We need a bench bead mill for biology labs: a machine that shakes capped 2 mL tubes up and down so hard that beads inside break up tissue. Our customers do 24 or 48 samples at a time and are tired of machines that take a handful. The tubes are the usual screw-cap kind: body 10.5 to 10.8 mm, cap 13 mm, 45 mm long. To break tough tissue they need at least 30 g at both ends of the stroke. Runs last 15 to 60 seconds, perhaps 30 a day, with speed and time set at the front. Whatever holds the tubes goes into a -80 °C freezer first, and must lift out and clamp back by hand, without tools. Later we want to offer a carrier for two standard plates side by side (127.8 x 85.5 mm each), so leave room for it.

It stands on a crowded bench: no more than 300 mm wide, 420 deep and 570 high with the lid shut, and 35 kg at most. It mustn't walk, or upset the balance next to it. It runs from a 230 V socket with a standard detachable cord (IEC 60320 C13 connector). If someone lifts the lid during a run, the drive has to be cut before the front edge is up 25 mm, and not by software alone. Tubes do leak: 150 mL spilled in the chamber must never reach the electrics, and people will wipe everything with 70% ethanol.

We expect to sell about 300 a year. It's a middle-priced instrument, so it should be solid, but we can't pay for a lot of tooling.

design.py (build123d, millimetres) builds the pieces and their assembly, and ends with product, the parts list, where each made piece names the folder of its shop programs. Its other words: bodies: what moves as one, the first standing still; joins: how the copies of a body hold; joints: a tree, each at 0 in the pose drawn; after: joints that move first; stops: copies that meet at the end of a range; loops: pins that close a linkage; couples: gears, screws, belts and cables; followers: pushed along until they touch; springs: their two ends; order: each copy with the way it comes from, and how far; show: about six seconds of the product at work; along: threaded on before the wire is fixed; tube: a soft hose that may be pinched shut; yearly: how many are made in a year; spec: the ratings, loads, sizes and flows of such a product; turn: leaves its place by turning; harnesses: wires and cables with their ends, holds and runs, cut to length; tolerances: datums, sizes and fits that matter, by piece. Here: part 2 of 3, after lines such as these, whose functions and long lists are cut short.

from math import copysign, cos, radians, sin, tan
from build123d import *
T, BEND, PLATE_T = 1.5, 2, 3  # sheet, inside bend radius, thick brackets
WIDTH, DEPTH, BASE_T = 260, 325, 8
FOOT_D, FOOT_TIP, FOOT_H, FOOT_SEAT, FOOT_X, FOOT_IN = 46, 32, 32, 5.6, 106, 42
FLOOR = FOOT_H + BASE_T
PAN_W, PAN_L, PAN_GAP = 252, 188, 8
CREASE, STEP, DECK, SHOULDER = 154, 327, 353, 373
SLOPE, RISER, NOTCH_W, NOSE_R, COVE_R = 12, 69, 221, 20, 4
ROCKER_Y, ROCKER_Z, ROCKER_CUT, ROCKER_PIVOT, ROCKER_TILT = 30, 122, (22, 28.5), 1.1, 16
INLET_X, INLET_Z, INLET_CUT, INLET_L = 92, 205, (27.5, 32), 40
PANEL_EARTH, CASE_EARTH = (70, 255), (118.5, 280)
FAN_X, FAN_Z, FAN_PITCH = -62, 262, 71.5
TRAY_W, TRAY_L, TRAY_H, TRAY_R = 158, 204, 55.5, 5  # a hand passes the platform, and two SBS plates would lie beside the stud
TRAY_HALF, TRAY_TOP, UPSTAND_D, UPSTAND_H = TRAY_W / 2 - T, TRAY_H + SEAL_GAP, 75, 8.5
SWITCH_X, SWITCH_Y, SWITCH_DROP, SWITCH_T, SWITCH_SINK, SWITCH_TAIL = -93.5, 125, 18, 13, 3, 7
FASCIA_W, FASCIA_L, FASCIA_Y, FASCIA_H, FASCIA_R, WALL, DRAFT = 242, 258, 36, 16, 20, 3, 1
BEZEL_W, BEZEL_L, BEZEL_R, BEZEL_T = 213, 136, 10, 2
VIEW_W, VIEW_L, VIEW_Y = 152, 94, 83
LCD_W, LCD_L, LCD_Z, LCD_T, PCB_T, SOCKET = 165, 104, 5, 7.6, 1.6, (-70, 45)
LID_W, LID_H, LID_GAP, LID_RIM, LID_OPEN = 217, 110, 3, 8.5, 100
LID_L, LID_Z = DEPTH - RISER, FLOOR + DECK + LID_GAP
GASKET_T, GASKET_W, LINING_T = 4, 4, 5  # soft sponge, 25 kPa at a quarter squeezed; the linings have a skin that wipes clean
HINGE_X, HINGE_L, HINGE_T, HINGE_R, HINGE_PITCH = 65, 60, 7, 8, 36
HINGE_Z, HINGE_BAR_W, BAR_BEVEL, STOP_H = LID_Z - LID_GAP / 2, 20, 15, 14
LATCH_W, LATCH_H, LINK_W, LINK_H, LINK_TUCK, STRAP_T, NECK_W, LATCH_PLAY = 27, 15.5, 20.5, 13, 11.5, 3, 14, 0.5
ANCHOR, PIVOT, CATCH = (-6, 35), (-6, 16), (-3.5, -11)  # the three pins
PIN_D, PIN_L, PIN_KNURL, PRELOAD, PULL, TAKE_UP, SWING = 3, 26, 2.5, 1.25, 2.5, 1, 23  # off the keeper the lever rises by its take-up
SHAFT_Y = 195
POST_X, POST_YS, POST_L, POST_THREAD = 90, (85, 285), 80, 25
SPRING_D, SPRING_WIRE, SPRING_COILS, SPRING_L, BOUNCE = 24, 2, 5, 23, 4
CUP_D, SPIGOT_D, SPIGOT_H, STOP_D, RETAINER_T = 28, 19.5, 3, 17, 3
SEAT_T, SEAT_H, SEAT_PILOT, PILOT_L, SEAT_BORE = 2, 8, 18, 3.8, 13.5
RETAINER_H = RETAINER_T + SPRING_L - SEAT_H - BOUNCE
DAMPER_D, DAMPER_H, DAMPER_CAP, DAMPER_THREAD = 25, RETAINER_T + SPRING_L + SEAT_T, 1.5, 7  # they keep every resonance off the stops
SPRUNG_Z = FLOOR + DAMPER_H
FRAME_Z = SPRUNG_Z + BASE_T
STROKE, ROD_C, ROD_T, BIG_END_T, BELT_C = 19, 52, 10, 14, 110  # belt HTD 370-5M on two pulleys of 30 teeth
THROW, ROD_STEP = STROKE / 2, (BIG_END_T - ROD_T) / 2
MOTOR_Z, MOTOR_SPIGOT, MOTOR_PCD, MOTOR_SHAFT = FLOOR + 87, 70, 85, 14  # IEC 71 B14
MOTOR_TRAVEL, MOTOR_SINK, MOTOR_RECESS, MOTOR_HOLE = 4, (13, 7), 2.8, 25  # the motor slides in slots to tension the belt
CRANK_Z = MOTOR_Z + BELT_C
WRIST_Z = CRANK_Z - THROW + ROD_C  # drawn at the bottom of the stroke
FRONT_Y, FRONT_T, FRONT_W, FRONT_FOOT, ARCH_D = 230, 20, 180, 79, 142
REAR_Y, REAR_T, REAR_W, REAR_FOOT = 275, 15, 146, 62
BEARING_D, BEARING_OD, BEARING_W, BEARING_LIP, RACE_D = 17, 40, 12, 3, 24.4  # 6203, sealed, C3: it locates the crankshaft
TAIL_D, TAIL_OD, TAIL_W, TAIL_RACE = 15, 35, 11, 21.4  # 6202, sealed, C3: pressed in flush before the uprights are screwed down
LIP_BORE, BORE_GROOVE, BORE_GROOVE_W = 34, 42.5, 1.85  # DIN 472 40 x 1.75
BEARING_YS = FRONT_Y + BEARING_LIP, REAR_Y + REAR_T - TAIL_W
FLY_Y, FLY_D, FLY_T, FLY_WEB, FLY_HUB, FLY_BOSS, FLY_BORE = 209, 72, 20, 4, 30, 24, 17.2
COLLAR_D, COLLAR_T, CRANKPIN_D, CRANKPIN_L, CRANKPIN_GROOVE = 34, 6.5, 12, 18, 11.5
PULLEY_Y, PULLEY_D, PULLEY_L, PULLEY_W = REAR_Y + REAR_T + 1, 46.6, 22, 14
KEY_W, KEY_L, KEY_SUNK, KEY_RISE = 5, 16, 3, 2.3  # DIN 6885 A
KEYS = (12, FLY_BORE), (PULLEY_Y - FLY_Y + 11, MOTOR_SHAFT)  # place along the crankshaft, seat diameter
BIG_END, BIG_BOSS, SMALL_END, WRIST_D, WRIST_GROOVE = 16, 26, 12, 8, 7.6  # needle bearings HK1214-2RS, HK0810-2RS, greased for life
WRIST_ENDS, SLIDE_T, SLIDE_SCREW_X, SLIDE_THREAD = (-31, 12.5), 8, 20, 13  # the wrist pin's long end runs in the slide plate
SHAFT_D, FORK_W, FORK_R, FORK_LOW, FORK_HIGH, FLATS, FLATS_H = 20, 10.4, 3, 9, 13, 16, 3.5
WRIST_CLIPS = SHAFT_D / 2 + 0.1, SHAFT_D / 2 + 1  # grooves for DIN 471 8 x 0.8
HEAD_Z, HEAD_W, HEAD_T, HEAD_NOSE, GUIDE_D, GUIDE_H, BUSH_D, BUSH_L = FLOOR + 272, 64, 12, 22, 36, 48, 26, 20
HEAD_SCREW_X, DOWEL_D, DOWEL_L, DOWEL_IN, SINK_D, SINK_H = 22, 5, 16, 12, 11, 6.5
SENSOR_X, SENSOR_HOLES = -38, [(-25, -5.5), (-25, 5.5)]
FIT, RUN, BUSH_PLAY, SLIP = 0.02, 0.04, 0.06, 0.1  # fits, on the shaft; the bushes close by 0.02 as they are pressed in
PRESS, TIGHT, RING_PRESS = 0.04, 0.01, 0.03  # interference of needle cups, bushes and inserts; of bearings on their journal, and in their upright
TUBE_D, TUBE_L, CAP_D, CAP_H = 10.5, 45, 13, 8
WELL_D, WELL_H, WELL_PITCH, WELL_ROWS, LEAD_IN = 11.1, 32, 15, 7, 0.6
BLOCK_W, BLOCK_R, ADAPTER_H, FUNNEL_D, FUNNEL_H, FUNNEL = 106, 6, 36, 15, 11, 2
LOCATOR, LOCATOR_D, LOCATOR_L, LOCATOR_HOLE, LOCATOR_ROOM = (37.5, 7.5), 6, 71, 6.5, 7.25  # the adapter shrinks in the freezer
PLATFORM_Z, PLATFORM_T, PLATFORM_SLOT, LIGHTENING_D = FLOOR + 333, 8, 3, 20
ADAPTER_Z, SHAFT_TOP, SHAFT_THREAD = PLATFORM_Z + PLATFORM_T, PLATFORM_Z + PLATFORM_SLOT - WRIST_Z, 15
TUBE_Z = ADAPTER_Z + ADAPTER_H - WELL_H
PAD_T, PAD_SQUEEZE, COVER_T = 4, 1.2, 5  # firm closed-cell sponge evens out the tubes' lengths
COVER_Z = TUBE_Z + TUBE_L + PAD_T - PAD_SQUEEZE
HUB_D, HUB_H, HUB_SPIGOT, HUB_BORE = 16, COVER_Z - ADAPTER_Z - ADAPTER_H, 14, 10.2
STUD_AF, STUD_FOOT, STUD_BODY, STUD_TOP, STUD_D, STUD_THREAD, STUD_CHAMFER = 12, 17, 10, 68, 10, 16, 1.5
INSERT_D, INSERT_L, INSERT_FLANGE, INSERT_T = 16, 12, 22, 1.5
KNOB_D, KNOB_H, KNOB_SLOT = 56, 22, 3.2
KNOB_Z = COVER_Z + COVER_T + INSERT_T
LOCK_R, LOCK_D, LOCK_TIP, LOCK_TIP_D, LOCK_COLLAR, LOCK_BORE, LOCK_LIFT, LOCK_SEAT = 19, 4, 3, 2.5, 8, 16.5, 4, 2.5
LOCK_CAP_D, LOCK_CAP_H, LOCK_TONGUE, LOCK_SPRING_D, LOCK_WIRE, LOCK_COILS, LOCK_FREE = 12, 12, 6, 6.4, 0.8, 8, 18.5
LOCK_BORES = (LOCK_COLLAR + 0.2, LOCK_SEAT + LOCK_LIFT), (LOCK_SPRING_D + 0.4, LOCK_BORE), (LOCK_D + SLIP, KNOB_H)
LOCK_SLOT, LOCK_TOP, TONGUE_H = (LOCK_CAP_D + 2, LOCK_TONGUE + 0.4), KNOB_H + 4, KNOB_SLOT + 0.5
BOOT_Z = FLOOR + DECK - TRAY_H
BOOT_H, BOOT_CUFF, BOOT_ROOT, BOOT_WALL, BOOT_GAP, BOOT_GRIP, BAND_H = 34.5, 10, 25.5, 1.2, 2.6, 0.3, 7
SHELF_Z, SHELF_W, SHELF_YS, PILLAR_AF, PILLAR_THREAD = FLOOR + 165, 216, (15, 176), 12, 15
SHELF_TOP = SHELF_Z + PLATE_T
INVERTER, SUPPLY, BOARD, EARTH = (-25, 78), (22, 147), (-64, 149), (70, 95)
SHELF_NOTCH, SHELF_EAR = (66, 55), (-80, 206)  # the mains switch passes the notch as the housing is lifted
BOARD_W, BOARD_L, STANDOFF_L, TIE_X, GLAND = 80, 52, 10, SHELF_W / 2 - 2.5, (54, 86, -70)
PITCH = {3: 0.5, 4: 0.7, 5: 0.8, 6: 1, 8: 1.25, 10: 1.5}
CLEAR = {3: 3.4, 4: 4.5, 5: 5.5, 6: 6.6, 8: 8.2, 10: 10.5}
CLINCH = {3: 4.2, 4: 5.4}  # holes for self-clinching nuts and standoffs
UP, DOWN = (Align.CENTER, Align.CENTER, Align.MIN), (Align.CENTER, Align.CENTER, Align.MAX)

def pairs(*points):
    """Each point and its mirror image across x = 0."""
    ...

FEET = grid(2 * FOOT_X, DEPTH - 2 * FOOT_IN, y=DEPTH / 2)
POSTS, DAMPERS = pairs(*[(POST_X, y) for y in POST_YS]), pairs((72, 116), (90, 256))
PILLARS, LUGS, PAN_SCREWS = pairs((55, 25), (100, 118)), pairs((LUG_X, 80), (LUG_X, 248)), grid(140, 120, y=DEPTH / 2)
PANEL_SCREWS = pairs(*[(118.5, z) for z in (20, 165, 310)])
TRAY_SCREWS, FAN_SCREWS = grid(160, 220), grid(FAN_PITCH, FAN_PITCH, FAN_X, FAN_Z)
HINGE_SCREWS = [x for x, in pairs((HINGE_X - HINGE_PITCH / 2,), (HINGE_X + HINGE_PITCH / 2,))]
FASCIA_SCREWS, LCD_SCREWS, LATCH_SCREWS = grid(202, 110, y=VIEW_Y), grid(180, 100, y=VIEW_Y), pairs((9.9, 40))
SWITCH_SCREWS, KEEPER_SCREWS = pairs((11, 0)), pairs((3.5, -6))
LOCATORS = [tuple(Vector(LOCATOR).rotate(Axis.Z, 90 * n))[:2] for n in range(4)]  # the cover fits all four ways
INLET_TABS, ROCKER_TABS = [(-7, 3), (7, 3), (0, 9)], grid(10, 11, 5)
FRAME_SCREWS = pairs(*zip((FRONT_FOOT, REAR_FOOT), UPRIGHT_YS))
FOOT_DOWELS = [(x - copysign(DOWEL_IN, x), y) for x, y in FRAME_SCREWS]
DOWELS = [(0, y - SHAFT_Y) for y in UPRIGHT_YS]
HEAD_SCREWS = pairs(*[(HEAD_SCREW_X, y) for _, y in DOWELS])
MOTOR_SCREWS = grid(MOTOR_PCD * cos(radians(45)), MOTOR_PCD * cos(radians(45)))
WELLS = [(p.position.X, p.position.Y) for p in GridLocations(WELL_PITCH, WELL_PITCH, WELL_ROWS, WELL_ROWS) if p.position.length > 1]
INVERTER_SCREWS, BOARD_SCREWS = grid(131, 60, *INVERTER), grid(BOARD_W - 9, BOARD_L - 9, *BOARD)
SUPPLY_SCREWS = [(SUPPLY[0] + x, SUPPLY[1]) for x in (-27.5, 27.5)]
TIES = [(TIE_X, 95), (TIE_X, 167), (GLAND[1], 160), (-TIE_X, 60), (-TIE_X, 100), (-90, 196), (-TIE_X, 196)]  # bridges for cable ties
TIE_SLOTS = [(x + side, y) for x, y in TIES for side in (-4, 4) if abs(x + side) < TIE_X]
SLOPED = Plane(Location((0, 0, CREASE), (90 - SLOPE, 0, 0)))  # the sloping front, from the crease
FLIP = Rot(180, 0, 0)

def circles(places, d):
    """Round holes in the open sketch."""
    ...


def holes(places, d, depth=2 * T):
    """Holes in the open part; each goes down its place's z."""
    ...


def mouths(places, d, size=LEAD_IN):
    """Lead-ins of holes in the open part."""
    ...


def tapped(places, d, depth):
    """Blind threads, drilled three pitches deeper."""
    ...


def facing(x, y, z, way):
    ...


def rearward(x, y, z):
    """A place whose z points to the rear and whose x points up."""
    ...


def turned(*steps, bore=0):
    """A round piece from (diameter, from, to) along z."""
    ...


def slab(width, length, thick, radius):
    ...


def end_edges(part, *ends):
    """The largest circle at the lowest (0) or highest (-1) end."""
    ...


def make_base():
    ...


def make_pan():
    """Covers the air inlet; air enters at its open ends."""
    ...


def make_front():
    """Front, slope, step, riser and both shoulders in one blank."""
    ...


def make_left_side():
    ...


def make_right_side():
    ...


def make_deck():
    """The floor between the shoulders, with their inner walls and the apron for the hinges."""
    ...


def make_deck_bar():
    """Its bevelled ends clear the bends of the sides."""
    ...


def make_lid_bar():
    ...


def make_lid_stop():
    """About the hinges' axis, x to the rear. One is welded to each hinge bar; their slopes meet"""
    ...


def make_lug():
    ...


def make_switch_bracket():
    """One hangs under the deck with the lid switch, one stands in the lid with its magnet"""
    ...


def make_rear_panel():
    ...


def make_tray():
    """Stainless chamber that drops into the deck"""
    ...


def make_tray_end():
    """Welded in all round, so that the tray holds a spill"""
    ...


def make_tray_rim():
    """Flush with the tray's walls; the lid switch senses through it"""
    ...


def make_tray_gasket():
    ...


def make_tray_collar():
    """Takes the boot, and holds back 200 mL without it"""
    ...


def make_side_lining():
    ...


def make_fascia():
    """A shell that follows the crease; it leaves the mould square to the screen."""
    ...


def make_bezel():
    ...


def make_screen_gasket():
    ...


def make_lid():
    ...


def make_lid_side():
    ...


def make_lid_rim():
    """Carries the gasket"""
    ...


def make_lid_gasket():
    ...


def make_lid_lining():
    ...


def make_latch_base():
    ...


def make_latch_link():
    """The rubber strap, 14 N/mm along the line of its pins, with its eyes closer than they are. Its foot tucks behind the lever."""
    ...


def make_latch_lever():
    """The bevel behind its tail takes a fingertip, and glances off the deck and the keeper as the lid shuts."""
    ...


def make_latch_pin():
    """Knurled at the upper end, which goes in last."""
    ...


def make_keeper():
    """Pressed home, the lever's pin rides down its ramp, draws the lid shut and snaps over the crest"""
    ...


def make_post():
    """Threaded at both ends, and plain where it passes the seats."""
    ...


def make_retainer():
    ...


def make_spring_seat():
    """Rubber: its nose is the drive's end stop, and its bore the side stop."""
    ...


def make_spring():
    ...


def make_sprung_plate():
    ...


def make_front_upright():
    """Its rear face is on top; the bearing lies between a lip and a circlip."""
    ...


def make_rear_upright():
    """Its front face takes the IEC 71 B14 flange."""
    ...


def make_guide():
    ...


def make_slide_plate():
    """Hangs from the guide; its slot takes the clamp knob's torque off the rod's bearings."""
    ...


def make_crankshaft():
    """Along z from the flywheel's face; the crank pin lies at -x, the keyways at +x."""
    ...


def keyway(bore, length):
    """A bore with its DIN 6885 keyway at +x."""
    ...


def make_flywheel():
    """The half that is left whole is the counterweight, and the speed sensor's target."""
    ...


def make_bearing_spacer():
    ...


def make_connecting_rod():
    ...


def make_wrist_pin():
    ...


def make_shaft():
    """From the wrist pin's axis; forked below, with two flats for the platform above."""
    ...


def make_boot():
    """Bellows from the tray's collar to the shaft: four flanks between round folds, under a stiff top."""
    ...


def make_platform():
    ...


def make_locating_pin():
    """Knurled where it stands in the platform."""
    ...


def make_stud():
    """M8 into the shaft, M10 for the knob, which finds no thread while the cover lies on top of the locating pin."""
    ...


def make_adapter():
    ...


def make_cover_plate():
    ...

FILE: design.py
def make_cover_hub():
    """Clamps the adapter however few tubes it holds, sets the pad's squeeze and keeps the cover level."""
    with BuildPart() as hub:
        add(turned((HUB_D, -HUB_H, 0), (HUB_SPIGOT + PRESS, 0, COVER_T - 0.2), bore=HUB_BORE))
        chamfer(end_edges(hub.part, 0, -1), LEAD_IN / 2)
        mouths([Pos(Z=-HUB_H) * FLIP], HUB_BORE)
    return hub.part


def make_cover_pad():
    with BuildPart() as pad:
        add(slab(BLOCK_W - 2, BLOCK_W - 2, PAD_T, BLOCK_R - 1))
        Hole(HUB_D / 2 + 0.25)
        holes([(x, y, PAD_T) for x, y in LOCATORS], LOCATOR_D + FUNNEL, PAD_T)
    return pad.part


def make_knob():
    with BuildPart() as knob:
        with BuildSketch() as lobes:
            Circle(KNOB_D / 2)
            circles(PolarLocations(KNOB_D / 2 + 2, 6, 30), 16)
            fillet(lobes.vertices(), 3)
        extrude(amount=KNOB_H)
        Hole(INSERT_D / 2)
        with Locations((LOCK_R, 0)):
            add(turned(*[(d, 0, depth) for d, depth in LOCK_BORES]), mode=Mode.SUBTRACT)
        with Locations((LOCK_R, 0, KNOB_H - KNOB_SLOT)):
            add(slab(*LOCK_SLOT, KNOB_SLOT, 1.6), mode=Mode.SUBTRACT)
    return knob.part


def make_knob_insert():
    """Knurled, as it carries the knob's torque."""
    return turned((INSERT_FLANGE, -INSERT_T, 0), (INSERT_D + PRESS, 0, INSERT_L), bore=STUD_D)


def make_lock_pin():
    with BuildPart() as pin:
        add(turned((LOCK_TIP_D, -LOCK_TIP, 0), (LOCK_COLLAR, 0, LOCK_SEAT), (LOCK_D, 0, LOCK_TOP)))
        chamfer(end_edges(pin.part, 0), LEAD_IN / 3)
        chamfer(end_edges(pin.part, -1), LEAD_IN)
    return pin.part


def make_lock_spring():
    return turned((LOCK_SPRING_D, 0, LOCK_BORE - LOCK_SEAT), bore=LOCK_SPRING_D - 2 * LOCK_WIRE)


def make_lock_cap():
    """Lifted and turned, its tongue stands on the knob and parks the pin."""
    with BuildPart() as cap:
        add(turned((LOCK_CAP_D, 0, LOCK_CAP_H), bore=LOCK_D))
        chamfer(end_edges(cap.part, -1), LEAD_IN)
        with Locations(*[(0, y) for y, in pairs((LOCK_TONGUE,))]):
            Box(LOCK_CAP_D, LOCK_TONGUE, TONGUE_H, align=UP, mode=Mode.SUBTRACT)
    return cap.part


# Electrics
def make_pillar():
    with BuildPart() as pillar:
        with BuildSketch():
            RegularPolygon(PILLAR_AF / 2, 6, major_radius=False)
        extrude(amount=SHELF_Z - FLOOR)
        tapped([(0, 0, SHELF_Z - FLOOR), FLIP], 5, PILLAR_THREAD)
    return pillar.part


def make_shelf():
    (front, rear), half = SHELF_YS, SHELF_W / 2
    with BuildPart() as shelf:
        with BuildSketch() as outline:
            Polygon((-half, front), (SHELF_NOTCH[0], front), SHELF_NOTCH, (half, SHELF_NOTCH[1]), (half, rear), (SHELF_EAR[0], rear), SHELF_EAR, (-half, SHELF_EAR[1]), align=None)
            fillet(outline.vertices(), 4)
            circles(PILLARS, CLEAR[5])
            circles(INVERTER_SCREWS, CLINCH[4])
            circles([EARTH], 4)
            with Locations(*TIE_SLOTS):
                SlotOverall(8, 3, rotation=90, mode=Mode.SUBTRACT)
            circles(SUPPLY_SCREWS, CLEAR[3])
            circles(BOARD_SCREWS, CLINCH[3])
        extrude(amount=PLATE_T)
    return shelf.part


def make_control_board():
    with BuildPart() as board:
        Box(BOARD_W, BOARD_L, PCB_T, align=UP)
        holes([(x - BOARD[0], y - BOARD[1], PCB_T) for x, y in BOARD_SCREWS], 3.2)
    return board.part


# Bought parts
def make_screw(kind, d, length):
    across, high, edge = {"cap": (1.5 * d + 1, d, 0.1), "button": (1.9 * d, 0.55 * d, 0.45), "tapping": (1.9 * d, 0.83 * d, 0.35)}[kind]
    with BuildPart() as screw:
        add(turned((d, -length, 0), (across, 0, high)))
        fillet(end_edges(screw.part, -1), edge * d)
        with BuildSketch(Plane.XY.offset(high)):
            RegularPolygon(0.4 * d, 6)
        extrude(amount=-high / 2, mode=Mode.SUBTRACT)
    return screw.part


def make_sunk_screw(d, length):
    with BuildPart() as screw:
        Cone(d / 2, 1.12 * d, 0.62 * d, align=DOWN)
        Cylinder(d / 2, length, align=DOWN)
        with BuildSketch():
            RegularPolygon(0.35 * d, 6)
        extrude(amount=-0.4 * d, mode=Mode.SUBTRACT)
    return screw.part


def make_nut(d, flats, high):
    with BuildPart() as nut:
        with BuildSketch():
            RegularPolygon(flats / 2, 6, major_radius=False)
            circles([(0, 0)], d)
        extrude(amount=high)
    return nut.part


def make_flange_nut():
    with BuildPart() as nut:
        add(make_nut(4, 7, 4.6))
        add(turned((10, 0, 0.8), bore=4))
    return nut.part


def make_circlip(inside, outside, thick):
    with BuildPart() as clip:
        add(turned((outside, 0, thick), bore=inside))
        Box(outside, inside / 8, thick, align=(Align.MIN, Align.CENTER, Align.MIN), mode=Mode.SUBTRACT)
    return clip.part


def make_key():
    with BuildPart() as key:
        with BuildSketch(Plane.YZ):
            SlotOverall(KEY_L, KEY_W, rotation=90)
        extrude(amount=KEY_W)
    return key.part


def make_foot():
    with BuildPart() as foot:
        Cone(FOOT_TIP / 2, FOOT_D / 2, FOOT_H, align=UP)
        fillet(end_edges(foot.part, 0), 2.5)
        add(turned((13, 0, FOOT_H - FOOT_SEAT), (6.4, 0, FOOT_H)), mode=Mode.SUBTRACT)
    return foot.part


def make_hinge_leaf(side):
    """The fixed leaf (-1) has the longer barrel and the pin."""
    low, high = (-HINGE_L / 2, 7.2) if side < 0 else (7.4, HINGE_L / 2)
    with BuildPart() as leaf:
        with Locations((side * (HINGE_L / 2 + HINGE_R + 0.3) / 2, 0)):
            add(slab(HINGE_L / 2 - HINGE_R - 0.3, HINGE_L, HINGE_T, 2))
        with BuildSketch(Plane.XZ.offset(-high)):
            Polygon((0, 0), (side * 9, 0), (side * 9, HINGE_T), (0, HINGE_T), align=None)
            with Locations((0, HINGE_R)):
                Circle(HINGE_R)
        extrude(amount=high - low)
        with Locations(Location((0, HINGE_L / 2, HINGE_R), (-90, 0, 0))):
            Cylinder(4 + (side > 0) * FIT, HINGE_L / 2 - 7.2, align=DOWN, mode=Mode.ADD if side < 0 else Mode.SUBTRACT)
        with Locations(*[(side * HINGE_PITCH / 2, y, HINGE_T) for y, in pairs((HINGE_PITCH / 2,))]):
            CounterSinkHole(6.4 / 2, 1.12 * 6, counter_sink_angle=90)
    return leaf.part


def make_motor():
    """The flange's face is z = 0; the terminal box faces +y."""
    with BuildPart() as motor:
        add(turned((MOTOR_SPIGOT, 0, 2.5), (105, -37, 0), (132, -54, -37), (122, -158, -54), (138, -213, -158)))
        with Locations((0, 0, -106)), PolarLocations(62, 24):
            Box(14, 2.5, 104)  # fins
        with Locations((0, 84, -96)):
            Box(96, 56, 96)
        with Locations(Location(GLAND, (0, 90, 0))):
            Cylinder(9, 6, align=DOWN)  # cable gland
        holes(MOTOR_SCREWS, 6, 11)
        holes([(0, 0, 2.5)], MOTOR_SHAFT + 0.1, 190)
    return motor.part


def make_motor_shaft():
    with BuildPart() as shaft:
        add(turned((MOTOR_SHAFT, -187, 30)))
        with Locations((MOTOR_SHAFT / 2 + KEY_W - KEY_SUNK, 0, 15)):
            Box(KEY_W, KEY_W, 20, align=(Align.MAX, Align.CENTER, Align.CENTER))
    return shaft.part


def pulley(*steps):
    """The toothed part, with flanges or a hub."""
    with BuildPart() as wheel:
        with BuildSketch():
            Circle(PULLEY_D / 2)
            circles(PolarLocations(PULLEY_D / 2 - 0.6, 30), 3.1)
        extrude(amount=PULLEY_W)
        add(turned(*steps))
        add(keyway(MOTOR_SHAFT, PULLEY_L), mode=Mode.SUBTRACT)
    return wheel.part


def make_motor_pulley():
    with BuildPart() as wheel:
        add(pulley((51, 0, T), (51, PULLEY_W - T, PULLEY_W)))
        holes([facing(PULLEY_D / 2, 0, PULLEY_W / 2, (1, 0, 0))], 5, PULLEY_D / 2)
    return wheel.part


def make_crank_pulley():
    """It has no flanges, so the belt slides on from the rear."""
    return pulley((33, PULLEY_W, PULLEY_L))


def make_belt():
    """Its back alone, without the teeth"""
    with BuildPart() as belt:
        with BuildSketch():
            SlotCenterToCenter(BELT_C, PULLEY_D + 3.5)
            SlotCenterToCenter(BELT_C, PULLEY_D, mode=Mode.SUBTRACT)
        extrude(amount=4.5, both=True)
    return belt.part


def make_speed_sensor():
    """Its face is x = 0."""
    with BuildPart() as sensor:
        Box(35, 18, 18, align=(Align.MAX, Align.CENTER, Align.MIN))
        holes([(x, y, 18) for x, y in SENSOR_HOLES], 3.2, 18)
    return sensor.part


def make_screen():
    with BuildPart() as screen:
        with Locations((0, VIEW_Y, LCD_Z)):
            Box(LCD_W, LCD_L, LCD_T, align=UP)
            Box(188, 108, PCB_T, align=DOWN)
        with Locations((*SOCKET, LCD_Z)):
            Box(12.5, 6, PCB_T + 7, align=DOWN)  # JST XH 4
        holes([(x, y, LCD_Z) for x, y in LCD_SCREWS], 3.2)
    return screen.part


def make_inverter():
    """Its terminals face +x."""
    with BuildPart() as inverter:
        Box(143, 72, 3, align=UP)
        Box(118, 72, 122, align=UP)
        fillet(inverter.edges().filter_by(Axis.X).group_by(Axis.Z)[-1], 4)
        with Locations((0, 0, 22)), GridLocations(1, 9, 1, 7):
            Box(118, 5, 34, mode=Mode.SUBTRACT)  # air ways between the fins
        holes([(x - INVERTER[0], y - INVERTER[1], 3) for x, y in INVERTER_SCREWS], 5)
    return inverter.part


def make_power_supply():
    """Its terminals face +x."""
    with BuildPart() as supply:
        Box(78, 51, 15, align=UP)
        with Locations((-7, 0)):
            Box(64, 51, 28, align=UP)
        holes([Pos(x - SUPPLY[0], 0) * FLIP for x, _ in SUPPLY_SCREWS], 3, 4)
    return supply.part


def make_damper():
    with BuildPart() as damper:
        Cylinder(DAMPER_D / 2, DAMPER_H - DAMPER_CAP, align=UP)
        holes([FLIP], 6, DAMPER_THREAD)
    return damper.part


def make_blind_nut():
    with BuildPart() as nut:
        add(turned((CLINCH[4], 0, 0.9), (7.9, -11, 0)))
        holes([(0, 0, 0.9)], 4, 7)
    return nut.part


def snaps(half, width):
    """Two barbs that spring out behind the panel."""
    with BuildPart() as barbs:
        with BuildSketch(Plane.XZ):
            Polygon((half - 1, -T - 0.05), (half + 0.6, -T - 0.05), (half - 1, -11), align=None)
            mirror(about=Plane.YZ)
        extrude(amount=width / 2, both=True)
    return barbs.part


def make_mains_inlet():
    with BuildPart() as inlet:
        add(slab(31, 36, 3, 2))
        add(slab(INLET_CUT[0] - 0.4, INLET_CUT[1] - 0.4, -INLET_L, 2.3))
        with BuildSketch(Plane.XY.offset(3)):
            Polygon((-12.3, -3.3), (12.3, -3.3), (12.3, 8.3), (7.3, 13.3), (-7.3, 13.3), (-12.3, 8.3), align=None)
        extrude(amount=-16.5, mode=Mode.SUBTRACT)
        with Locations(*[(x, y, 2) for x, y in INLET_TABS]):
            Box(0.8, 6.3, INLET_L + 10, align=DOWN)
        with Locations((0, -10, 3)):
            Box(24, 8, 1, mode=Mode.SUBTRACT)  # fuse drawer
        add(snaps(INLET_CUT[0] / 2, 8))
    return inlet.part


def make_mains_switch():
    width, length = ROCKER_CUT
    with BuildPart() as housing:
        add(slab(31, 25, 2.2, 1))
        Box(length - 0.3, width - 0.3, 17, align=DOWN)
        add(snaps(length / 2, 10))
        Box(length - 2.3, width - 1.7, 12, mode=Mode.SUBTRACT)
        with Locations(Location((0, 0, ROCKER_PIVOT), (90, 0, 0))):
            Cylinder(0.65, width - 0.8, mode=Mode.SUBTRACT)
        with Locations(*[(x, y, -17) for x, y in ROCKER_TABS]):
            Box(0.8, 6.3, 9, align=DOWN)
    return housing.part


def make_rocker():
    """About its pivot, level."""
    width, r = ROCKER_CUT[0], ROCKER_CUT[1] / 2 - 1.3
    tip = 1.5 + r * tan(radians(ROCKER_TILT))
    with BuildPart() as rocker:
        with BuildSketch(Plane.XZ):
            Circle(r)
            Polygon((0, 1.5), (-r, tip), (-r, -3.2), (r, -3.2), (r, tip), align=None, mode=Mode.INTERSECT)
        extrude(amount=width / 2 - 1, both=True)
        Cylinder(0.6, width - 0.9, rotation=(90, 0, 0))
    return rocker.part


def make_lid_switch():
    """The switch and its coded magnet have the same case, which senses toward +z."""
    with BuildPart() as case:
        with Locations((0, SWITCH_T / 2, -SWITCH_TAIL)):
            add(slab(36, SWITCH_T, 26, 1))
        with Locations(*[rearward(x, SWITCH_T, z) for x, z in SWITCH_SCREWS]):
            CounterBoreHole(CLEAR[4] / 2, 4.2, SWITCH_SINK)
    return case.part


def make_tie_mount():
    with BuildPart() as mount:
        Box(19, 19, 1.5, align=UP)
        Box(4, 8, 4.5, align=UP)
        with Locations((0, 0, 1.5)):
            Box(4, 4, 1.8, align=UP, mode=Mode.SUBTRACT)
    return mount.part


def make_fan():
    with BuildPart() as frame:
        add(slab(80, 80, 25, 4))
        Hole(76.4 / 2)
        add(turned((35, 0, 3), (4, 0, 15)))
        with PolarLocations(0, 2, angular_range=180):
            Box(78, 4, 3, align=UP)
        holes([(x - FAN_X, z - FAN_Z, 25) for x, z in FAN_SCREWS], 4, 25)
    return frame.part


def make_fan_rotor():
    with BuildPart() as rotor:
        with Locations((0, 0, 14)), PolarLocations(26, 7):
            Box(20, 20, 1.2, rotation=(40, 0, 0))
        add(turned((35, 3.3, 24.5)))
        holes([(0, 0, 15.3)], 4.1, 12)
    return rotor.part


# Places in the product
CASE, LID, LATCH = Pos(0, 0, FLOOR), Pos(0, RISER, LID_Z), Pos(0, RISER, FLOOR + DECK)
FASCIA, CRANK, MOTOR = CASE * Location(SLOPED), rearward(0, FLY_Y, CRANK_Z), rearward(0, REAR_Y, MOTOR_Z)
MOTOR_PULLEY, SLIDE = rearward(0, PULLEY_Y, MOTOR_Z), Location(Plane.XZ.offset(HEAD_NOSE - SHAFT_Y)) * Pos(0, HEAD_Z)
HINGES = [rearward(x, DEPTH, HINGE_Z) for x, in pairs((HINGE_X,))]
SWITCH, MAGNET = (Location(Plane((SWITCH_X, SWITCH_Y, z - up * (T + SWITCH_DROP)), (0, -up, 0), (0, 0, up))) for z, up in ((FLOOR + DECK, 1), (LID_Z, -1)))
ROCKER = Location(Plane((WIDTH / 2, ROCKER_Y, FLOOR + ROCKER_Z), (0, 0, 1), (1, 0, 0)))
TIE_MOUNT = Location(Plane((T - WIDTH / 2, 98, FLOOR + 250), (0, 1, 0), (1, 0, 0)))
INLET = rearward(INLET_X, DEPTH + T, FLOOR + INLET_Z) * Rot(Z=-90)
FAN, SENSOR = facing(FAN_X, DEPTH, FLOOR + FAN_Z, (0, -1, 0)), Location(Plane.XZ.offset(-FRONT_Y)) * Pos(SENSOR_X, CRANK_Z)
STUDS = Pos(*EARTH, SHELF_TOP), *[facing(x, y, FLOOR + z, (0, -1, 0)) for (x, z), y in ((PANEL_EARTH, DEPTH), (CASE_EARTH, DEPTH - T))]
KNOB, LOCK = Pos(0, SHAFT_Y, KNOB_Z), Pos(LOCK_R, SHAFT_Y, KNOB_Z)
BIG_EYE, SMALL_EYE = (rearward(0, SHAFT_Y - ROD_T / 2, z) for z in (CRANK_Z - THROW, WRIST_Z))

if __name__ == "__main__":
    def at(places, z, y=0):
        return [Pos(u, v + y, z) for u, v in places]

    def behind(places, y, z=0):
        return [rearward(u, y, v + z) for u, v in places]

    under = [Pos(x, y, SPRUNG_Z) * FLIP for x, y in POSTS]
    over = at(POSTS, FRAME_Z)
    leaf_screws, flap_screws = [[(x, HINGE_Z + side * HINGE_PITCH / 2) for x in HINGE_SCREWS] for side in (-1, 1)]
    foot, lug, pillar, retainer, seat, spring = make_foot(), make_lug(), make_pillar(), make_retainer(), make_spring_seat(), make_spring()
    lid_side, lining, key, damper, blind_nut = make_lid_side(), make_side_lining(), make_key(), make_damper(), make_blind_nut()
    fixed_leaf, moving_leaf, tray_end, latch_pin = make_hinge_leaf(-1), make_hinge_leaf(1), make_tray_end(), make_latch_pin()

    clinch, flange_nut, post, bracket = turned((CLINCH[4], -0.9, 0), (7.9, 0, 2), bore=4), make_flange_nut(), make_post(), make_switch_bracket()
    m3x6, m4x6, m4x8, m4x16 = (make_screw("button", *size) for size in ((3, 6), (4, 6), (4, 8), (4, 16)))
    m3x25, m5x16, m5x20, m6x12, m6x16, m6x20 = (make_screw("cap", *size) for size in ((3, 25), (5, 16), (5, 20), (6, 12), (6, 16), (6, 20)))
    tapping, fan_screw, sunk, nut = make_screw("tapping", 2.9, 9.5), make_screw("tapping", 4.8, 13), make_sunk_screw(6, 16), make_nut(8, 13, 6.8)
    spacer, dowel, stud = turned((8, 0, PAN_GAP), bore=4.3), turned((DOWEL_D, 0, DOWEL_L)), turned((4, 0, 12))
    m5_washer, m6_washer, damper_stud = turned((10, 0, 1), bore=5.3), turned((12, 0, 1.6), bore=6.4), turned((DAMPER_D, -DAMPER_CAP, 0), (6, 0, BASE_T))
    bush, wrist_clip, set_screw = turned((BUSH_D + PRESS, 0, BUSH_L), bore=SHAFT_D), make_circlip(WRIST_GROOVE, 11, 0.8), turned((5, -6, 0))
    standoff, tube = turned((CLINCH[3], 0, STANDOFF_L), bore=3), turned((TUBE_D, 0, TUBE_L - CAP_H), (CAP_D, TUBE_L - CAP_H, TUBE_L))
    assembly = Compound(children=[
        CASE * make_base(),  # Base plate-1
        *[place * foot for place in at(FEET, 0)],  # Foot
        *[place * FLIP * m6x12 for place in at(FEET, FOOT_H - FOOT_SEAT)],  # Foot screw
        Pos(0, DEPTH / 2, FOOT_H) * make_pan(),  # Pan-1
        *[place * spacer for place in at(PAN_SCREWS, FOOT_H - PAN_GAP)],  # Pan spacer
        *[place * FLIP * m4x16 for place in at(PAN_SCREWS, FOOT_H - PAN_GAP - T)],  # Pan screw
        CASE * make_front(),  # Front-1
        CASE * make_left_side(),  # Left side-1
        CASE * make_right_side(),  # Right side-1
        CASE * make_deck(),  # Deck-1
        *[Location((x, y, FLOOR), 0 if x > 0 else 180) * lug for x, y in LUGS],  # Lug
        *[place * FLIP * m5x16 for place in at(LUGS, FOOT_H)],  # Case screw
        *[facing(x, 212, FLOOR + 165, (-x, 0, 0)) * Rot(Z=90) * lining for x, in pairs((WIDTH / 2 - T,))],  # Side lining
        Pos(0, DEPTH, FLOOR) * make_rear_panel(),  # Rear panel-1
        *[place * FLIP * clinch for place in behind(PANEL_SCREWS, DEPTH - T, FLOOR)],  # Panel nut
        *[place * m4x6 for place in behind(PANEL_SCREWS, DEPTH + T, FLOOR)],  # Panel screw
        FAN * make_fan(),  # Fan-1
        FAN * make_fan_rotor(),  # Fan rotor-1
        *[place * fan_screw for place in behind(FAN_SCREWS, DEPTH + T, FLOOR)],  # Fan screw
        Pos(0, SHAFT_Y, BOOT_Z) * make_tray(),  # Tray-1
        *[Pos(0, SHAFT_Y + y, BOOT_Z) * tray_end for y, in pairs(((TRAY_L - T) / 2,))],  # Tray end
        Pos(0, SHAFT_Y, BOOT_Z) * make_tray_collar(),  # Tray collar-1
        Pos(0, SHAFT_Y, BOOT_Z + TRAY_TOP) * make_tray_rim(),  # Tray rim-1
        CASE * Pos(0, SHAFT_Y, DECK) * make_tray_gasket(),  # Tray gasket-1
        *[place * blind_nut for place in at(TRAY_SCREWS, FLOOR + DECK - T, SHAFT_Y)],  # Tray nut
        *[place * m4x8 for place in at(TRAY_SCREWS, BOOT_Z + TRAY_TOP + T, SHAFT_Y)],  # Tray screw
        FASCIA * make_fascia(),  # Fascia-1
        FASCIA * Pos(0, VIEW_Y, FASCIA_H - BEZEL_T) * make_bezel(),  # Bezel-1
        FASCIA * Pos(0, VIEW_Y, FASCIA_H - BEZEL_T) * make_screen_gasket(),  # Screen gasket-1
        FASCIA * make_screen(),  # Touch screen-1
        *[FASCIA * place * FLIP * tapping for place in at(LCD_SCREWS, LCD_Z - PCB_T)],  # Screen screw
        *[FASCIA * place * FLIP * tapping for place in at(FASCIA_SCREWS, -T)],  # Fascia screw
        LID * make_lid(),  # Lid-1
        *[LID * Pos(x, 0) * lid_side for x, in pairs(((LID_W - T) / 2,))],  # Lid side
        LID * make_lid_rim(),  # Lid rim-1
        LID * Pos(0, LID_L / 2) * make_lid_gasket(),  # Lid gasket-1
        LID * Pos(0, LID_L / 2, LID_H - T - LINING_T) * make_lid_lining(),  # Lid lining-1
        *[place * fixed_leaf for place in HINGES],  # Hinge leaf
        *[place * moving_leaf for place in HINGES],  # Hinge flap
        Location(Plane.XZ.offset(T - DEPTH)) * Pos(0, HINGE_Z - HINGE_PITCH / 2) * make_deck_bar(),  # Deck bar-1
        Location(Plane.XZ.offset(T - DEPTH)) * Pos(0, HINGE_Z + HINGE_PITCH / 2) * make_lid_bar(),  # Lid bar-1
        *[Location(Plane((0, DEPTH + HINGE_R, HINGE_Z), (0, 1, 0), (side, 0, 0))) * make_lid_stop() for side in (-1, 1)],  # Lid stop
        *[place * sunk for place in behind(leaf_screws, DEPTH + HINGE_T)],  # Leaf screw
        *[place * sunk for place in behind(flap_screws, DEPTH + HINGE_T)],  # Flap screw
        LATCH * make_latch_base(),  # Latch base-1
        LATCH * make_latch_link(),  # Latch link-1
        LATCH * make_latch_lever(),  # Latch lever-1
        LATCH * facing(LATCH_W / 2, *ANCHOR, (1, 0, 0)) * latch_pin,  # Anchor pin-1
        *[LATCH * facing(LATCH_W / 2, *place, (1, 0, 0)) * latch_pin for place in (PIVOT, CATCH)],  # Lever pin
        *[LATCH * place * tapping for place in behind(LATCH_SCREWS, T)],  # Latch screw
        LATCH * make_keeper(),  # Keeper-1
        *[LATCH * place * m3x6 for place in behind(KEEPER_SCREWS, T)],  # Keeper screw
        *[place * bracket for place in (SWITCH, MAGNET)],  # Switch bracket
        SWITCH * make_lid_switch(),  # Lid switch-1
        MAGNET * make_lid_switch(),  # Lid magnet-1
        *[unit * place * m4x16 for unit in (SWITCH, MAGNET) for place in behind(SWITCH_SCREWS, SWITCH_T - SWITCH_SINK)],  # Switch screw
        *[unit * place * FLIP * clinch for unit in (SWITCH, MAGNET) for place in behind(SWITCH_SCREWS, -T)],  # Switch nut
        *[place * post for place in at(POSTS, FOOT_H)],  # Post
        *[place * Pos(Z=SEAT_T + SPRING_L + RETAINER_T) * FLIP * retainer for place in under],  # Lower retainer
        *[place * Pos(Z=SEAT_T + SPRING_L + RETAINER_T) * FLIP * retainer for place in over],  # Upper retainer
        *[place * damper for place in at(DAMPERS, FLOOR)],  # Damper
        *[place * damper_stud for place in at(DAMPERS, SPRUNG_Z)],  # Damper stud
        *[place * FLIP * m6_washer for place in at(DAMPERS, FOOT_H)],  # Damper washer
        *[place * FLIP * m6x16 for place in at(DAMPERS, FOOT_H - 1.6)],  # Damper screw
        *[place * Pos(Z=SEAT_T) * spring for place in under],  # Lower spring
        *[place * Pos(Z=SEAT_T) * spring for place in over],  # Upper spring
        *[place * seat for place in under + over],  # Spring seat
        *[place * Pos(Z=SEAT_T + SPRING_L + RETAINER_T) * nut for place in over],  # Post nut
        Pos(Z=SPRUNG_Z) * make_sprung_plate(),  # Sprung plate-1
        *[place * dowel for place in at(FOOT_DOWELS, SPRUNG_Z)],  # Foot dowel
        rearward(0, FRONT_Y, 0) * Rot(Z=-90) * make_front_upright(),  # Front upright-1
        rearward(0, REAR_Y, 0) * Rot(Z=-90) * make_rear_upright(),  # Rear upright-1
        *[place * FLIP * m6x20 for place in at(FRAME_SCREWS, SPRUNG_Z)],  # Frame screw
        MOTOR * make_motor(),  # Motor-1
        MOTOR * make_motor_shaft(),  # Motor shaft-1
        *[MOTOR * place * m6_washer for place in at(MOTOR_SCREWS, REAR_T - MOTOR_SINK[1])],  # Motor washer
        *[MOTOR * place * m6x20 for place in at(MOTOR_SCREWS, REAR_T - MOTOR_SINK[1] + 1.6)],  # Motor screw
        MOTOR_PULLEY * make_motor_pulley(),  # Motor pulley-1
        rearward(0, PULLEY_Y, CRANK_Z) * make_crank_pulley(),  # Crank pulley-1
        MOTOR_PULLEY * facing(15, 0, PULLEY_W / 2, (1, 0, 0)) * set_screw,  # Set screw-1
        MOTOR_PULLEY * Pos(BELT_C / 2, 0, PULLEY_W / 2) * make_belt(),  # Belt-1
        CRANK * make_crankshaft(),  # Crankshaft-1
        CRANK * make_flywheel(),  # Flywheel-1
        *[CRANK * Pos(d / 2 - KEY_SUNK, 0, z) * key for z, d in KEYS],  # Key
        rearward(0, BEARING_YS[0], CRANK_Z) * turned((RACE_D, 0, BEARING_W), bore=BEARING_D),  # Inner ring-1
        rearward(0, BEARING_YS[0], CRANK_Z) * turned((BEARING_OD, 0, BEARING_W), bore=RACE_D + 0.1),  # Outer ring-1
        rearward(0, BEARING_YS[1], CRANK_Z) * turned((TAIL_RACE, 0, TAIL_W), bore=TAIL_D),  # Rear inner ring-1
        rearward(0, BEARING_YS[1], CRANK_Z) * turned((TAIL_OD, 0, TAIL_W), bore=TAIL_RACE + 0.1),  # Rear outer ring-1
        rearward(0, BEARING_YS[0] + BEARING_W, CRANK_Z) * make_circlip(35, BORE_GROOVE, 1.75),  # Bearing circlip-1
        rearward(0, BEARING_YS[0] + BEARING_W, CRANK_Z) * make_bearing_spacer(),  # Bearing spacer-1
        rearward(0, PULLEY_Y - 1, CRANK_Z) * turned((21, 0, 1), bore=TAIL_D + 0.1),  # Shim-1
        rearward(0, PULLEY_Y + PULLEY_L, CRANK_Z) * turned((20, 0, 1.5), bore=5.3),  # End washer-1
        rearward(0, PULLEY_Y + PULLEY_L + 1.5, CRANK_Z) * make_screw("button", 5, 16),  # End screw with thread lock-1
        BIG_EYE * make_connecting_rod(),  # Connecting rod-1
        BIG_EYE * turned((BIG_END, -ROD_STEP, ROD_T + ROD_STEP), bore=BIG_END - 1),  # Big end cup-1
        BIG_EYE * turned((BIG_END - 1 - RUN, -ROD_STEP, ROD_T + ROD_STEP), bore=CRANKPIN_D),  # Big end needles-1
        BIG_EYE * Pos(Z=-ROD_STEP - 1.5) * make_circlip(CRANKPIN_GROOVE, 17, 1),  # Crank circlip-1
        SMALL_EYE * turned((SMALL_END, 0, ROD_T), bore=SMALL_END - 1),  # Small end cup-1
        SMALL_EYE * turned((SMALL_END - 1 - RUN, 0, ROD_T), bore=WRIST_D),  # Small end needles-1
        SMALL_EYE * Pos(Z=ROD_T / 2) * make_wrist_pin(),  # Wrist pin-1
        *[SMALL_EYE * Pos(Z=ROD_T / 2 + z - 0.4) * wrist_clip for z, in pairs((sum(WRIST_CLIPS) / 2,))],  # Wrist circlip
        Pos(0, SHAFT_Y, WRIST_Z) * make_shaft(),  # Shaft-1
        Pos(0, SHAFT_Y, HEAD_Z) * make_guide(),  # Guide-1
        *[Pos(0, SHAFT_Y, HEAD_Z + z) * bush for z in (0, GUIDE_H - BUSH_L)],  # Bush
        Pos(0, SHAFT_Y, HEAD_Z) * turned((BUSH_D, BUSH_L, GUIDE_H - BUSH_L), bore=SHAFT_D),  # Oil felt-1
        SLIDE * make_slide_plate(),  # Slide plate-1
        *[SLIDE * Pos(x, HEAD_T / 2, SLIDE_T) * m5_washer for x, in pairs((SLIDE_SCREW_X,))],  # Slide washer
        *[SLIDE * Pos(x, HEAD_T / 2, SLIDE_T + 1) * m5x20 for x, in pairs((SLIDE_SCREW_X,))],  # Slide screw
        *[place * dowel for place in at(DOWELS, HEAD_Z - DOWEL_L / 2, SHAFT_Y)],  # Dowel
        *[place * m6x20 for place in at(HEAD_SCREWS, HEAD_Z + HEAD_T - SINK_H, SHAFT_Y)],  # Guide screw
        SENSOR * make_speed_sensor(),  # Speed sensor-1
        *[SENSOR * place * m3x25 for place in at(SENSOR_HOLES, 18)],  # Sensor screw
        Pos(0, SHAFT_Y, BOOT_Z) * make_boot(),  # Boot-1
        Pos(0, SHAFT_Y, BOOT_Z) * turned((UPSTAND_D + 2.8, 0, BAND_H), bore=UPSTAND_D + 1.6),  # Cuff clamp-1
        Pos(0, SHAFT_Y, BOOT_Z + BOOT_H) * turned((SHAFT_D + 5, -5, 0), bore=SHAFT_D + 3.8),  # Boot clamp-1
        Pos(0, SHAFT_Y, PLATFORM_Z) * make_platform(),  # Platform-1
        Pos(0, SHAFT_Y, ADAPTER_Z) * make_stud(),  # Stud-1
        Pos(LOCATOR[0], SHAFT_Y + LOCATOR[1], PLATFORM_Z) * make_locating_pin(),  # Locating pin-1
        Pos(0, SHAFT_Y, ADAPTER_Z) * make_adapter(),  # Tube adapter-1
        *[place * tube for place in at(WELLS, TUBE_Z, SHAFT_Y)],  # Tube
        Pos(0, SHAFT_Y, COVER_Z) * make_cover_plate(),  # Cover plate-1
        Pos(0, SHAFT_Y, COVER_Z) * make_cover_hub(),  # Cover hub-1
        Pos(0, SHAFT_Y, COVER_Z - PAD_T) * make_cover_pad(),  # Cover pad-1
        KNOB * make_knob(),  # Knob-1
        KNOB * make_knob_insert(),  # Knob insert-1
        LOCK * make_lock_pin(),  # Lock pin-1
        LOCK * Pos(Z=LOCK_SEAT) * make_lock_spring(),  # Lock spring-1
        LOCK * Pos(Z=KNOB_H - KNOB_SLOT) * make_lock_cap(),  # Lock cap-1
        *[place * pillar for place in at(PILLARS, FLOOR)],  # Pillar
        *[place * FLIP * m5x16 for place in at(PILLARS, FOOT_H)],  # Pillar screw
        Pos(Z=SHELF_Z) * make_shelf(),  # Shelf-1
        *[place * m5x16 for place in at(PILLARS, SHELF_TOP)],  # Shelf screw
        Pos(*INVERTER, SHELF_TOP) * make_inverter(),  # Inverter-1
        *[place * FLIP * clinch for place in at(INVERTER_SCREWS, SHELF_Z)],  # Inverter nut
        *[place * m4x8 for place in at(INVERTER_SCREWS, SHELF_TOP + 3)],  # Inverter screw
        Pos(*SUPPLY, SHELF_TOP) * make_power_supply(),  # Power supply-1
        *[place * FLIP * m3x6 for place in at(SUPPLY_SCREWS, SHELF_Z)],  # Supply screw
        *[place * Pos(Z=-thick) * stud for place, thick in zip(STUDS, (PLATE_T, T, T))],  # Earth stud
        *[place * flange_nut for place in STUDS],  # Earth nut
        *[place * standoff for place in at(BOARD_SCREWS, SHELF_Z)],  # Standoff
        Pos(*BOARD, SHELF_Z + STANDOFF_L) * make_control_board(),  # Control board-1
        *[place * m3x6 for place in at(BOARD_SCREWS, SHELF_Z + STANDOFF_L + PCB_T)],  # Board screw
        TIE_MOUNT * make_tie_mount(),  # Tie mount-1
        INLET * make_mains_inlet(),  # Mains inlet-1
        ROCKER * make_mains_switch(),  # Mains switch-1
        ROCKER * Location((0, 0, ROCKER_PIVOT), (0, ROCKER_TILT, 0)) * make_rocker(),  # Rocker-1
    ])

X, Y, Z = [1, 0, 0], [0, 1, 0], [0, 0, 1]
LEFT, FORE, BELOW = [-1, 0, 0], [0, -1, 0], [0, 0, -1]
OUTWARD, INWARD = list(SLOPED.z_dir), list(-SLOPED.z_dir)
COUNT = {name: count for count, names in {
    2: "Side lining, Lid side, Hinge leaf, Hinge flap, Lever pin, Latch screw, Keeper screw, Switch bracket, Key, Slide washer, Slide screw, "
       "Wrist circlip, Bush, Dowel, Sensor screw, Supply screw, Tray end, Lid stop",
    3: "Earth stud, Earth nut",
    4: "Foot, Foot screw, Pan spacer, Pan screw, Lug, Case screw, Fan screw, Tray screw, Screen screw, Fascia screw, "
       "Leaf screw, Flap screw, Post, Lower retainer, Upper retainer, Lower spring, Upper spring, Post nut, Frame screw, Motor screw, "
       "Motor washer, Damper, Damper stud, Damper washer, Damper screw, Foot dowel, Switch screw, Switch nut, "
       "Guide screw, Tray nut, Pillar, Pillar screw, Shelf screw, Inverter nut, Inverter screw, Standoff, Board screw",
    6: "Panel nut, Panel screw", 8: "Spring seat", len(WELLS): "Tube"}.items() for name in names.split(", ")}


def copies(names):
    """Every copy of each name in a list with commas; a name with a number stands for itself."""
    return [copy for name in names.split(", ") for copy in ([name] if "-" in name or "@" in name else [f"{name}-{n + 1}" for n in range(COUNT.get(name, 1))])]


def made(names, material, finish, **more):
    return {name: {"folder": name.lower().replace(" ", "_"), "material": material, "finish": finish, **more} for name in names.split(", ")}


def bought(names, what, finish=None, material=None, grams=None, **more):
    known = {"bought": what, "finish": finish, "material": material, "grams": grams, **more}
    return {name: {key: value for key, value in known.items() if value} for name in names.split(", ")}


def joined(names, others, how):
    """Each of the first to the one other, or to the others in turn."""
    others = copies(others)
    return [[copy, others[n % len(others)], how] for n, copy in enumerate(copies(names))]


def thread(d, start, end, male=False):
    return {"male": male, "d": d, "pitch": PITCH[d], "from": list(start), "to": list(end)}


def put(names, way=None, travel=30, **more):
    return {"put": copies(names), **({"from": way, "travel": travel} if way else {}), **more}


def group(name, *steps):
    return {"group": name, "steps": list(steps)}


def joint(name, kind, on, place, axis, span=None, **more):
    return {"name": name, "type": kind, "on": on, "moves": name, "at": point(place), "axis": axis, **({"range": span} if span else {}), **more}


def point(place, *local):
    return [round(value, 2) for value in (place * Pos(*local or (0, 0, 0))).position]


def act(name, moved, grip, place, by, curve):
    return {"act": name, "joint": moved, "from": curve[0][0], "to": curve[-1][0], "grip": f"{grip}-1", "at": point(place), "hold": "Base plate-1",
            "by": by, "curve": curve, "source": "worked"}


def end(on, by, place, out, **more):
    return {"on": copies(on)[0], "by": by, "at": list(place), "out": out, **more}


def tabs(on, by, place, out, names, spots, z):
    pins = {name: point(place, *spot, z) for name, spot in zip(names.split(), spots)}
    return end(on, by, [round(sum(values) / len(pins), 2) for values in zip(*pins.values())], out, pins=pins)


def tie(n, d, **more):
    return {"tie": "Shelf-1", "at": [*TIES[n], SHELF_TOP + d / 2], "along": Y, **more}


def plug(socket, after="Shelf screw-1"):
    return {"board": "Control board-1", "ref": socket, "after": after}


def lead(name, near, far, via, size, cores, amps, after="Shelf screw-1", **holds):
    """Twisted wires from a socket of the control board to a unit."""
    return {"name": name, "after": after, "ends": {"board": near, "unit": far}, "holds": holds,
            "runs": [{"via": ["board", *via, "unit"], "cover": "twisted"}],
            "wires": [[net, f"board.{n}", f"unit.{n}", f"{size} {colour}", amps] for n, (net, colour) in enumerate(map(str.split, cores.split(", ")), 1)]}


WHITE, STEEL, ALLOY = "#eef2f7 paint", "steel DC01", "aluminium 6061-T6"
MOUNT = "viscoelastic damping mount 25 x 28, M6 stud and tapped hole, 50 Shore 00, 9 N/mm, loss factor 0.5"
UNLATCHED = {"latch.turn": SWING}
OPEN = {**UNLATCHED, "lid": LID_OPEN}
UNLOCKED = {**OPEN, "lock.slide": LOCK_LIFT, "lock.turn": 90}
COVER_LIFT, KNOB_TURNS, KNOB_SEAT = 35, 8 * 360, round(360 * PAD_SQUEEZE / PITCH[STUD_D])
CLAMPED, LEVER_TAIL = [["Cover pad-1", "Tube-1"], ["Cover hub-1", "Tube adapter-1"]], LATCH * Pos(0, -8, -15)
KNOB_OFF = {**UNLOCKED, "knob": KNOB_TURNS}
POWER_FACE, CONTROL_FACE, SUPPLY_FACE, INLINE = INVERTER[0] + 59, INVERTER[0] - 59, SUPPLY[0] + 39, [92, 34, 255]
LIVE, NEUTRAL, GROUND, PHASE = (f"0.75 mm2 {colour}" for colour in ("brown", "blue", "green-yellow", "black"))

product = {
    "name": "Bead mill tissue homogenizer, 48 tubes",
    "yearly": 300,
    "pieces": {
        **made("Base plate", "mild steel S235", "black paint", threads=[thread(8, (x, y, 0), (x, y, -BASE_T)) for x, y in POSTS]),
        **made("Front, Left side, Right side, Deck, Switch bracket, Rear panel, Lid, Lid side, Lid rim", STEEL, WHITE),
        **made("Deck bar, Lid bar, Lid stop, Lug", "mild steel S235", WHITE),
        **made("Pan", STEEL, "grey paint"),
        **made("Tray, Tray end, Tray rim, Tray collar", "stainless steel 304", "stainless steel"),
        **made("Side lining, Lid lining, Lid gasket, Screen gasket, Cover pad", "foam", "black foam"),
        **made("Fascia", "ABS", "#86c5e0 plastic"),
        **made("Bezel", "ABS", "black plastic"),
        **made("Latch base, Latch lever", "acetal (POM)", "black plastic"),
        **made("Keeper", "brass C360", "blackened brass"),
        **made("Locating pin", "stainless steel 303", "stainless steel"),
        **made("Anchor pin, Lever pin", "stainless steel 303", "stainless steel", folder="latch_pin"),
        **made("Slide plate", "acetal (POM)", "white plastic"),
        **made("Latch link, Tray gasket", "rubber EPDM", "black rubber"),
        **made("Boot, Spring seat", "rubber NBR", "black rubber"),
        **made("Post", "free-cutting steel 11SMnPb30", "zinc steel", threads=[thread(8, (0, 0, 0), (0, 0, POST_THREAD), True), thread(8, (0, 0, POST_L), (0, 0, POST_L - POST_THREAD), True)]),
        **made("Lower retainer, Upper retainer", "free-cutting steel 11SMnPb30", "zinc steel", folder="retainer", threads=[thread(8, (0, 0, 0), (0, 0, RETAINER_H))]),
        **made("Lower spring, Upper spring", "spring steel", "zinc steel"),
        **made("Sprung plate", "mild steel S235", "zinc steel"),
        **made("Shelf", STEEL, "zinc steel"),
        **made("Front upright, Rear upright, Guide, Pillar, Platform, Cover plate, Cover hub", ALLOY, "aluminium"),
        **made("Knob", ALLOY, "black anodised aluminium"),
        **made("Connecting rod", "aluminium 7075-T6", "aluminium"),
        **made("Crankshaft", "alloy steel 42CrMo4", "steel"),
        **made("Wrist pin", "bearing steel 100Cr6", "steel"),
        **made("Shaft", "steel C45", "steel", threads=[thread(8, (0, 0, SHAFT_TOP), (0, 0, SHAFT_TOP - SHAFT_THREAD))]),
        **made("Flywheel, Bearing spacer", "free-cutting steel 11SMnPb30", "blackened steel"),
        **made("Stud", "stainless steel 303", "stainless steel", threads=[thread(8, (0, 0, -STUD_FOOT), (0, 0, -3), True), thread(10, (0, 0, STUD_TOP), (0, 0, STUD_TOP - STUD_THREAD), True)]),
        **made("Knob insert", "brass C360", "brass", threads=[thread(10, (0, 0, -INSERT_T), (0, 0, INSERT_L))]),
        **made("Lock pin", "stainless steel 420", "stainless steel", threads=[thread(4, (0, 0, LOCK_TOP), (0, 0, KNOB_H - KNOB_SLOT), True)]),
        **made("Lock cap", ALLOY, "aluminium", threads=[thread(4, (0, 0, 0), (0, 0, LOCK_CAP_H))]),
        **made("Lock spring", "stainless steel 304", "stainless steel"),
        **made("Tube adapter", "HDPE", "white plastic"),
        **made("Control board", "FR4", "green plastic"),
        **bought("Foot screw", "ISO4762 M6x12"), **bought("Damper screw", "ISO4762 M6x16"), **bought("Frame screw, Guide screw, Motor screw", "ISO4762 M6x20"),
        **bought("Slide screw", "ISO4762 M5x20"), **bought("Case screw, Pillar screw, Shelf screw", "ISO4762 M5x16"), **bought("Sensor screw", "ISO4762 M3x25"),

        **bought("Panel screw", "ISO7380 M4x6"), **bought("Inverter screw", "ISO7380 M4x8"), **bought("Pan screw, Switch screw", "ISO7380 M4x16"),
        **bought("Tray screw", "ISO7380 M4x8", "stainless steel", "stainless steel 304"),
        **bought("Supply screw, Keeper screw, Board screw", "ISO7380 M3x6"), **bought("End screw with thread lock", "ISO7380 M5x16"),
        **bought("Screen screw, Fascia screw, Latch screw", "TAPPING 2.9x9.5"), **bought("Fan screw", "TAPPING 4.8x13"),
        **bought("Leaf screw, Flap screw", "ISO10642 M6x16"), **bought("Set screw", "ISO4026 M5x6"),
        **bought("Panel nut, Inverter nut, Switch nut", "CLINCH M4"), **bought("Standoff", "STANDOFF M3x10"), **bought("Earth stud", "STUD M4x12"),
        **bought("Slide washer", "ISO7089 M5"), **bought("Motor washer, Damper washer", "ISO7089 M6"),
        **bought("Tray nut", "blind self-clinching nut M4, closed end", "stainless steel", "stainless steel 303", 3, threads=[thread(4, (0, 0, 0.9), (0, 0, -6.1))]),
        **bought("Earth nut", "serrated flange nut M4, class 8, zinc plated", "zinc steel", "steel", 1.5, threads=[thread(4, (0, 0, 0), (0, 0, 4.6))]),
        **bought("Post nut", "ISO4032 M8"), **bought("Dowel, Foot dowel", "ISO2338 5x16"),
        **bought("Damper", MOUNT, "black rubber", "rubber PU", 18, threads=[thread(6, (0, 0, 0), (0, 0, DAMPER_THREAD))]),
        **bought("Damper stud", MOUNT, "zinc steel", "steel", 7.5, threads=[thread(6, (0, 0, BASE_T), (0, 0, 0), True)]),
        **bought("Inner ring, Outer ring", "BEARING 6203"), **bought("Rear inner ring, Rear outer ring", "BEARING 6202"),
        **bought("Big end cup, Big end needles", "sealed needle bearing HK1214-2RS, 12 x 16 x 14", "steel", "bearing steel 100Cr6", 3),
        **bought("Small end cup, Small end needles", "sealed needle bearing HK0810-2RS, 8 x 12 x 10", "steel", "bearing steel 100Cr6", 1.7),
        **bought("Oil felt", "oil-soaked felt ring 20 x 26 x 8", "grey felt", "felt", 1),
        **bought("Bush", "sintered bronze bush 20 x 26 x 20", "bronze", "sintered bronze", 29),
        **bought("Bearing circlip", "bore circlip DIN 472 40 x 1.75", "blackened steel", "spring steel", 5, flexible=True),
        **bought("Crank circlip", "shaft circlip DIN 471 12 x 1", "blackened steel", "spring steel", 0.5, flexible=True),
